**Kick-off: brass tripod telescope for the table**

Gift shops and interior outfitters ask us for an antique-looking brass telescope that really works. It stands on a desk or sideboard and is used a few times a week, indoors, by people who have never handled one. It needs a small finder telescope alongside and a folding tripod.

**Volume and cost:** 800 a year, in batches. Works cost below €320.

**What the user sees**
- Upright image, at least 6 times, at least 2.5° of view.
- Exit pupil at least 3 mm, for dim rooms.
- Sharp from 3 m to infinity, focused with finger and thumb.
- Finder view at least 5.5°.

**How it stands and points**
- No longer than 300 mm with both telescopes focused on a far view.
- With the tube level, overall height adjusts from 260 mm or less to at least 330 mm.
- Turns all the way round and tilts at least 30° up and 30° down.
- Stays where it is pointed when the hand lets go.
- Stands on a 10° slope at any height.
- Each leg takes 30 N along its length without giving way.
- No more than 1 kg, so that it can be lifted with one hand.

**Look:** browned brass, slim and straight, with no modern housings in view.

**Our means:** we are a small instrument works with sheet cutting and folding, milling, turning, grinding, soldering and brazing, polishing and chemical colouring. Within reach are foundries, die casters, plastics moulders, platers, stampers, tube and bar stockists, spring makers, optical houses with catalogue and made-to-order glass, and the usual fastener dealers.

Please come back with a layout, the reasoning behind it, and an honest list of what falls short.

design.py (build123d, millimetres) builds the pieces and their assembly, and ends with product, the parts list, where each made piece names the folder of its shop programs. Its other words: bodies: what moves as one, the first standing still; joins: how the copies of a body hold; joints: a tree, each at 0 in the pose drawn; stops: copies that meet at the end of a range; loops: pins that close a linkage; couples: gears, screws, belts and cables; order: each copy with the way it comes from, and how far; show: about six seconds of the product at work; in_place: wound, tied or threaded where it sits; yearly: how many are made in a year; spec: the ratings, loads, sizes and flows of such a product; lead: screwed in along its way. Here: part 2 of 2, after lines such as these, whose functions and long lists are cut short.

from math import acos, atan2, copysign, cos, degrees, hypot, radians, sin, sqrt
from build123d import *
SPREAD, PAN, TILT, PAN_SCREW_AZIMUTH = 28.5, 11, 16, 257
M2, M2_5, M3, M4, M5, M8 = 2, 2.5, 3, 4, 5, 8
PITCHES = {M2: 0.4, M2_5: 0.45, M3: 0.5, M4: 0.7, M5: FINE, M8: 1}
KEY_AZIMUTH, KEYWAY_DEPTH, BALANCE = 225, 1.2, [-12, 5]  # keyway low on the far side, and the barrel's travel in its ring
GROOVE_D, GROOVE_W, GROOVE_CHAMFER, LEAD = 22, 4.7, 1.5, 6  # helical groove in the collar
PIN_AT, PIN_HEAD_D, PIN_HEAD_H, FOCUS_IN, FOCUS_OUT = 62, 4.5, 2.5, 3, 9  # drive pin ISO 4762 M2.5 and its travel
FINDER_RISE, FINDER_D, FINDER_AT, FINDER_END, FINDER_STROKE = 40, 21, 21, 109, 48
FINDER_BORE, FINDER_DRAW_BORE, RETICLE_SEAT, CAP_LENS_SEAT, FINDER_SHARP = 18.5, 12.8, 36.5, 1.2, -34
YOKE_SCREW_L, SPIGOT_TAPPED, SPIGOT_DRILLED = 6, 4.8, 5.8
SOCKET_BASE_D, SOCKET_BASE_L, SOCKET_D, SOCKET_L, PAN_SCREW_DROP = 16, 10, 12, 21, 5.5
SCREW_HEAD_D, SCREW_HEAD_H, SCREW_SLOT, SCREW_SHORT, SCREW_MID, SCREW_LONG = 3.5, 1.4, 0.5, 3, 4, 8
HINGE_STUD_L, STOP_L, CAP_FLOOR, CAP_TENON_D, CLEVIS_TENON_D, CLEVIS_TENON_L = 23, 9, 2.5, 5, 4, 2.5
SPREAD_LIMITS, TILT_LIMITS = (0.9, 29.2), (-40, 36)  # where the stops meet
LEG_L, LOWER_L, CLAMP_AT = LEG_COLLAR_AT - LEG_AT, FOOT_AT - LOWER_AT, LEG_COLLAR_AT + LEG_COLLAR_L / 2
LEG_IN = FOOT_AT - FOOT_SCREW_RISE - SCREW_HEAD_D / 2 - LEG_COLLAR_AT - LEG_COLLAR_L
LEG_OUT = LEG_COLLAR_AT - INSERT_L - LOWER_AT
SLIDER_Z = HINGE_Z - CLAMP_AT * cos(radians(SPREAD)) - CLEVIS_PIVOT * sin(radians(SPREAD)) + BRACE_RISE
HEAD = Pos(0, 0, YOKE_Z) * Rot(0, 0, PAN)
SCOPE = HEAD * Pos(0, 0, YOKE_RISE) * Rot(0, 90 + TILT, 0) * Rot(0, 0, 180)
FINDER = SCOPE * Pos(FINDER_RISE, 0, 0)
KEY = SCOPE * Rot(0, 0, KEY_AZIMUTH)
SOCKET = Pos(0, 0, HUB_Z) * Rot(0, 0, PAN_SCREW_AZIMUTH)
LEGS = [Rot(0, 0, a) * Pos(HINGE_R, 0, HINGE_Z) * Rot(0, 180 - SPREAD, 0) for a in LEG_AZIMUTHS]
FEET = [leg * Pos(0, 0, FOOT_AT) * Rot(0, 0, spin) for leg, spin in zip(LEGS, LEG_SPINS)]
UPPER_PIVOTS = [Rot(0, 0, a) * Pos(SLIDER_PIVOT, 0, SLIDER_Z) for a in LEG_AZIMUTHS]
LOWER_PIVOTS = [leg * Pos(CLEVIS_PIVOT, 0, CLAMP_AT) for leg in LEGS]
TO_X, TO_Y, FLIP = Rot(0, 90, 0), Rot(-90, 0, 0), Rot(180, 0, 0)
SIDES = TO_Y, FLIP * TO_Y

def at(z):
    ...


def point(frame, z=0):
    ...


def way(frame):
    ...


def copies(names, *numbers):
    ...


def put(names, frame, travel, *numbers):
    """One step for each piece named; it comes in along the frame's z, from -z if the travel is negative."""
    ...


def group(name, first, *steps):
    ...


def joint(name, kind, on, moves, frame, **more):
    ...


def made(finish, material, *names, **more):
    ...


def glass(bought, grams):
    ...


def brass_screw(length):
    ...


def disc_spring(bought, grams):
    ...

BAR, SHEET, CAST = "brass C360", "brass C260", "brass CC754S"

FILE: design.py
DARK, BROWN, COPPER, AGED, GOLDEN = "#2f2218 brass", "#4f2c1d brass", "#7e4320 brass", "#473828 brass", "#7a5a2e brass"
UP, NUMBERS = Location(), (1, 2, 3)
TRIPOD = list(zip(NUMBERS, LEGS, FEET, LOWER_PIVOTS, UPPER_PIVOTS))

FOLD = [SPREAD - SPREAD_LIMITS[1], SPREAD - SPREAD_LIMITS[0]]
TILT_RANGE = [limit - TILT for limit in TILT_LIMITS]
CLAMPS = [("pan screw", "hub", "Long thumbscrew-4", SOCKET * at(SOCKET_L - PAN_SCREW_DROP) * TO_X),
          *[(f"tilt screw {n}", "ring", f"Short thumbscrew-{n}", SCOPE * side) for n, side in enumerate(SIDES, 1)],
          ("balance screw", "ring", "Short thumbscrew-3", SCOPE * TO_X),
          *[(f"leg screw {n}", f"leg {n}", f"Long thumbscrew-{n}", leg * at(CLAMP_AT) * TO_Y) for n, leg, *_ in TRIPOD]]
EASED, UNSCREWED = 180, 11 * 360  # half a turn frees a clamp

product = {
    "name": "Brass tabletop telescope with finder and tripod",
    "yearly": 800,
    "pieces": {
        **made(DARK, BAR, "Hood", "Barrel", inside="black brass"),
        **made(DARK, BAR, "Column", "End stop", "Leg tube", "Lower leg"),
        **made(BROWN, BAR, "Focus tube", "Main draw", "Eyecup", "Finder cap"),
        **made(COPPER, BAR, "Finder body"),
        **made(GOLDEN, BAR, "Socket"),
        **made(AGED, BAR, "Objective cell", "Reducer", "Focus collar", "End bush", "Finder bush", "Finder draw",
               "Long thumbscrew", "Short thumbscrew", "Leg cap", "Leg collar", "Brace lug", "Foot"),
        **made("black brass", BAR, "Lens ring", "Retainer", "Erector cell", "Field spacer", "Eye spacer", "Finder spacer", "Stop lip"),
        **made("brass", BAR, "Guide plug"),
        **made(AGED, CAST, "Hub", "Slider", "Bracket", "Mount ring"),
        **made(AGED, SHEET, "Yoke", "Keyed washer", "Leg fork", "Brace"),
        **made("blackened steel", "alloy steel 42CrMo4", "Spigot"),
        **made("blackened steel", "free-cutting steel 11SMnPb30", "Trunnion"),
        **made("black plastic", "acetal (POM)", "Thrust washer"),
        **made("black felt", "felt", "Felt liner"),
        # Crown and flint come cemented, as one lens
        "Objective crown": glass("achromatic doublet 25 mm, f 150 mm, coated 400-700 nm", 2.8),
        "Objective flint": glass("achromatic doublet 25 mm, f 150 mm, coated 400-700 nm", 3.65),
        "Relay lens": glass("singlet lens 12 mm, plano-convex, f 20 mm, glass", 0.7),
        "Eye lens": glass("singlet lens 12 mm, plano-convex, f 25 mm, glass", 0.65),
        "Finder objective": glass("singlet lens 20 mm, plano-convex, f 80 mm, glass", 1.75),
        "Finder lens": glass("singlet lens 12 mm, plano-convex, f 40 mm, glass", 0.55),
        "Reticle": glass("crosshair reticle 12 x 1.5 mm, etched glass", 0.4),
        "Ring screw": brass_screw(SCREW_SHORT),
        **{name: brass_screw(SCREW_MID) for name in ("Bracket screw", "Key screw", "Foot screw")},
        "Brace screw": brass_screw(SCREW_LONG),
        "Drive pin": {"bought": f"ISO4762 M2.5x{SCREW_MID}"},
        "Yoke screw": {"bought": f"ISO7380 M3x{YOKE_SCREW_L}", "finish": "blackened steel"},
        "Hinge stud": {"bought": f"ROD M4x{HINGE_STUD_L}"},
        "Dome nut": {"bought": "DIN1587 M4", "finish": AGED},
        "Friction washer": {"bought": "fibre washer 6.2 x 10 x 0.5", "finish": "black plastic",
                            "material": "phenolic laminate"},
        "Tilt spring": disc_spring("8 x 3.2 x 0.3, 104 N", 0.1),  # 0.55 high when free; as fitted it presses with 66 N
        "Hinge spring": disc_spring("DIN 2093 A, 8 x 4.2 x 0.4, 210 N", 0.11),  # 0.6 high when free; as fitted, 147 N
        "Slider bush": {"bought": "wrapped composite bush 12 x 14 x 5", "finish": "blackened steel", "grams": 1.5,
                        "material": "mild steel strip with sintered bronze and PTFE lining"},
    },
    "bodies": {
        "hub": ["Hub-1"],
        "slider": [*copies("Slider, Slider bush"), *copies("Brace screw", 4, 5, 6)],
        **{f"leg {n}": [*copies("Leg fork, Leg cap, Leg tube, Leg collar, Brace lug, Brace screw, Hinge stud", n),
                        *copies("Hinge spring, Dome nut", 2 * n - 1, 2 * n)] for n in NUMBERS},
        **{name: [screw] for name, _, screw, _ in CLAMPS},
        **{f"lower leg {n}": copies("Lower leg, Guide plug, Foot, Foot screw", n) for n in NUMBERS},
        **{f"brace {n}": copies("Brace", n) for n in NUMBERS},
        "yoke": copies("Yoke, Spigot, Yoke screw"),
        "ring": [*copies("Mount ring, Key screw"), *copies("Trunnion, Keyed washer, Tilt spring", 1, 2), *copies("Friction washer", 1, 2, 3, 4)],
        "telescope": [*copies("Hood, Objective cell, Objective crown, Objective flint, Lens ring, Barrel, Reducer, "
                              "Focus tube, End bush, Finder body, Finder objective, Finder cap, Finder bush"),
                      *copies("Thrust washer, Felt liner, Bracket, Bracket screw, Ring screw", 1, 2)],
        "collar": ["Focus collar-1"],
        "draw": [*copies("Main draw, Erector cell, Drive pin, Field spacer, Eye spacer, Eye lens, Eyecup"),
                 *copies("Relay lens", 1, 2, 3), *copies("Retainer", 1, 2)],
        "finder draw": [*copies("Finder draw, Stop lip, Reticle"), *copies("Finder spacer, Finder lens", 1, 2), "Retainer-3", "Eyecup-2"],
    },

    "joins": [
        *[[*copies("Leg cap, Leg fork", n), "solder"] for n in NUMBERS],  # silver-brazed by torch, before the finish
        *[[*copies(pair, n), "solder"] for n in NUMBERS  # soft-soldered before the finish, so that the tubes stay hard
          for pair in ("Leg collar, Leg tube", "Brace lug, Leg collar", "Guide plug, Lower leg")],
        ["Slider bush-1", "Slider-1", "press"],
        *[[*copies(pair), "glue"] for pair in ("Socket, Column", "End stop, Column", "Yoke screw, Spigot", "Reducer, Barrel",
                                               "Focus tube, Reducer", "Erector cell, Main draw", "Drive pin, Erector cell",
                                               "Stop lip, Finder draw")],
        *[[trunnion, "Mount ring-1", "glue"] for trunnion in copies("Trunnion", 1, 2)],
        *[[f"Dome nut-{2 * n - 1}", f"Hinge stud-{n}", "glue"] for n in NUMBERS],  # the other nut sets the hinge's friction
        # Each tube stands on its cap's floor, and is bonded in a jig with the brace lug facing inward
        *[[*copies("Leg tube, Leg cap", n), "glue"] for n in NUMBERS],
    ],

    "joints": [
        joint("pan", "hinge", "hub", "yoke", HEAD, holds_by=["Long thumbscrew-4", "Spigot-1"], after={"pan screw": EASED}),
        # As set, the disc springs give about 320 N mm of friction: it stays where it is aimed. Half a turn more locks it
        joint("tilt", "hinge", "yoke", "ring", SCOPE * SIDES[1], range=TILT_RANGE, holds_by=["Friction washer-3", "Yoke-1"]),
        joint("balance", "slide", "ring", "telescope", SCOPE, range=BALANCE, holds_by=["Short thumbscrew-3", "Barrel-1"],
              after={"balance screw": EASED}),
        # The helix locks itself, and the felt's drag on the draw holds the collar through it
        joint("focus", "hinge", "telescope", "collar", SCOPE * at(PIN_AT) * FLIP, range=[-FOCUS_IN * 360 / LEAD, FOCUS_OUT * 360 / LEAD],
              holds_by=["Felt liner-1", "Main draw-1"]),
        joint("draw", "slide", "telescope", "draw", SCOPE * at(PIN_AT), range=[-FOCUS_IN, FOCUS_OUT], holds_by=["Felt liner-1", "Main draw-1"]),
        joint("finder focus", "slide", "telescope", "finder draw", FINDER * at(FINDER_END), range=[-FINDER_STROKE, 0],
              holds_by=["Felt liner-2", "Finder draw-1"]),
        joint("slider", "slide", "hub", "slider", at(SLIDER_Z)),
        # Disc springs press the fork's cheeks onto the hub's lug; the braces make the other legs follow the first
        *[joint(f"fold {n}", "hinge", "hub", f"leg {n}", leg * TO_Y, **({"range": FOLD} if n == 1 else {}), lifted=True,
                holds_by=[f"Leg fork-{n}", "Hub-1"]) for n, leg, *_ in TRIPOD],
        *[joint(f"brace {n}", "hinge", f"leg {n}", f"brace {n}", lower * TO_Y) for n, _, _, lower, _ in TRIPOD],
        # Eased, a round lower leg can also spin
        *[joint(f"length {n}", "slide", f"leg {n}", f"lower leg {n}", leg * at(CLAMP_AT), range=[-LEG_IN, LEG_OUT], lifted=True,
                holds_by=copies("Long thumbscrew, Lower leg", n), after={f"leg screw {n}": EASED}) for n, leg, *_ in TRIPOD],
        *[joint(name, "screw", on, name, frame, pitch=PITCHES[M3], range=[0, UNSCREWED], comes_out=True) for name, on, _, frame in CLAMPS],
    ],
    "loops": [{"between": [f"brace {n}", "slider"], "at": point(upper), "axis": way(upper * TO_Y)} for n, *_, upper in TRIPOD],
    "couples": [{"follows": "draw", "drive": "focus", "ratio": LEAD / 360, "between": ["Drive pin-1", "Focus collar-1"]}],
    "stops": [
        {"joint": "fold 1", "at": FOLD[0], "between": ["Slider-1", "End stop-1"]},
        {"joint": "fold 1", "at": FOLD[1], "between": ["Leg tube-1", "Slider-1"]},
        {"joint": "tilt", "at": TILT_RANGE[0], "between": ["Barrel-1", "Yoke-1"]},
        {"joint": "tilt", "at": TILT_RANGE[1], "between": ["Reducer-1", "Yoke-1"]},
        *[{"joint": "balance", "at": end, "between": ["Key screw-1", "Barrel-1"]} for end in BALANCE],
        *[{"joint": "draw", "at": end, "between": ["Drive pin-1", "Focus tube-1"]} for end in (-FOCUS_IN, FOCUS_OUT)],
        {"joint": "finder focus", "at": 0, "between": ["Stop lip-1", "Finder bush-1"]},
        {"joint": "finder focus", "at": -FINDER_STROKE, "between": ["Eyecup-2", "Finder bush-1"]},
        *[{"joint": f"length {n}", "at": -LEG_IN, "between": copies("Foot screw, Leg collar", n)} for n in NUMBERS],
        *[{"joint": f"length {n}", "at": LEG_OUT, "between": copies("Guide plug, Leg collar", n)} for n in NUMBERS],
    ],
    "order": [
        {"put": ["Hub-1"]}, *put("Socket", UP, 20), *put("Column", UP, -20),
        *group("slider", "Slider-1", put("Slider bush", UP, 10)), *put("@slider", UP, -20), *put("End stop", UP, -20),
        # Each leg's soldered groups are finished before they are put together
        *[step for n, leg, foot, lower, upper in TRIPOD for step in (
            *group(f"fork {n}", f"Leg fork-{n}", put("Leg cap", leg, 10, n)),
            *group(f"lower leg {n}", f"Lower leg-{n}", put("Guide plug", leg, -15, n)),
            *group(f"leg {n}", f"Leg tube-{n}", put("Leg collar", leg, 15, n), put("Brace lug", leg * TO_X, 10, n),
                   put(f"@lower leg {n}", leg, -260), put(f"@fork {n}", leg, -20), put("Foot", leg, 15, n),
                   put("Foot screw", foot * TO_Y, 10, n), put("Long thumbscrew", leg * TO_Y, 10, n)),
            *put(f"@leg {n}", leg, 20), *put("Hinge stud", leg * TO_Y, 25, n),
            *put("Hinge spring, Dome nut", leg * TO_Y, 10, 2 * n - 1), *put("Hinge spring, Dome nut", leg * TO_Y, -10, 2 * n),
            *put("Brace", UP, -20, n), *put("Brace screw", leg * TO_Y, 10, n, n + 3))],
        *group("yoke", "Yoke-1", put("Spigot", UP, -10), put("Yoke screw", UP, 10)),
        *put("@yoke", UP, 20), *put("Long thumbscrew", SOCKET * TO_X, 10, 4),
        # The bare ring goes into the yoke; the barrel follows through it
        *put("Mount ring", UP, 40), *put("Friction washer", UP, 20, 1, 2),
        *[step for n, side in enumerate(SIDES, 1) for step in (
            *put("Trunnion", SCOPE * side, 10, n), *put("Friction washer", SCOPE * side, 10, n + 2),
            *put("Keyed washer, Tilt spring, Short thumbscrew", SCOPE * side, 10, n))],
        # Each felt is a strip, curled into its groove by hand
        *group("end bush", "End bush-1", [{"put": ["Felt liner-1"], "in_place": "wound"}]),
        *group("erector", "Erector cell-1", put("Relay lens, Retainer", SCOPE, -10)),
        # Lenses and spacers are stacked on an upright rod, and each draw is lowered over its stack
        *group("draw", "Main draw-1", put("@end bush", SCOPE, 45), put("@erector", SCOPE, -10),
               put("Relay lens", SCOPE, 70, 2), put("Field spacer", SCOPE, 70), put("Relay lens", SCOPE, 50, 3),
               put("Eye spacer, Eye lens", SCOPE, 50), put("Retainer", SCOPE, 10, 2), put("Eyecup", SCOPE, 15)),
        *group("finder bush", "Finder bush-1", [{"put": ["Felt liner-2"], "in_place": "wound"}]),
        *group("finder draw", "Finder draw-1", put("Stop lip", SCOPE, -10), put("@finder bush", SCOPE, 75),
               put("Reticle, Finder spacer, Finder lens", SCOPE, 45), put("Finder spacer, Finder lens", SCOPE, 30, 2),
               put("Retainer", SCOPE, 10, 3), put("Eyecup", SCOPE, 15, 2)),
        *group("hood", "Objective cell-1", [{"put": copies("Objective flint, Objective crown"), "from": way(SCOPE * FLIP), "travel": 15}],
               put("Lens ring, Hood", SCOPE, -35)),
        *group("telescope", "Focus tube-1", put("@draw", SCOPE, 70), put("Bracket, Thrust washer", SCOPE, -70, 2),
               put("Drive pin", SCOPE * TO_X, 10),
               [{"put": ["Focus collar-1"], "from": way(SCOPE * FLIP), "travel": 60, "lead": LEAD, "at": point(SCOPE)}],
               put("Thrust washer, Bracket", SCOPE, -40), put("Finder body", SCOPE, 70), put("Reducer, Barrel", SCOPE, -15),
               put("Bracket screw, Ring screw", SCOPE * TO_Y, 10, 1, 2),
               put("Finder objective, Finder cap", SCOPE, -15), put("@finder draw", SCOPE, 20)),
        *put("@telescope", SCOPE, 105), *put("Key screw", KEY * TO_X, 6), *put("Short thumbscrew", SCOPE * TO_X, 10, 3),
        *put("@hood", SCOPE, -15),
    ],
    "show": [
        {"move": {"pan screw": EASED}, "seconds": 0.4},
        {"move": {"pan": 40, "tilt": -28}, "seconds": 1},
        {"move": {"pan": -20, "tilt": 14}, "seconds": 1.2},
        {"move": {"pan screw": 0}, "seconds": 0.4},
        {"move": {"finder focus": FINDER_SHARP}, "seconds": 0.6},
        {"move": {"focus": FOCUS_OUT * 360 / LEAD}, "seconds": 1.2},
        {"move": {"focus": 0, "finder focus": -FINDER_STROKE, **{name: EASED for name, *_ in CLAMPS[-3:]}}, "seconds": 0.7},
        {"move": {"fold 1": FOLD[1] - 2, **{f"length {n}": -LEG_IN for n in NUMBERS}}, "seconds": 1.3},
    ],
    "spec": {
        "grams": 1000,
        "work": [{"drive": "focus", "by": "finger", "out": "draw", "travel": FOCUS_IN + FOCUS_OUT, "newtons": 8}],
        "loads": [{"joint": "length 1", "newtons": 30}],
    },
}
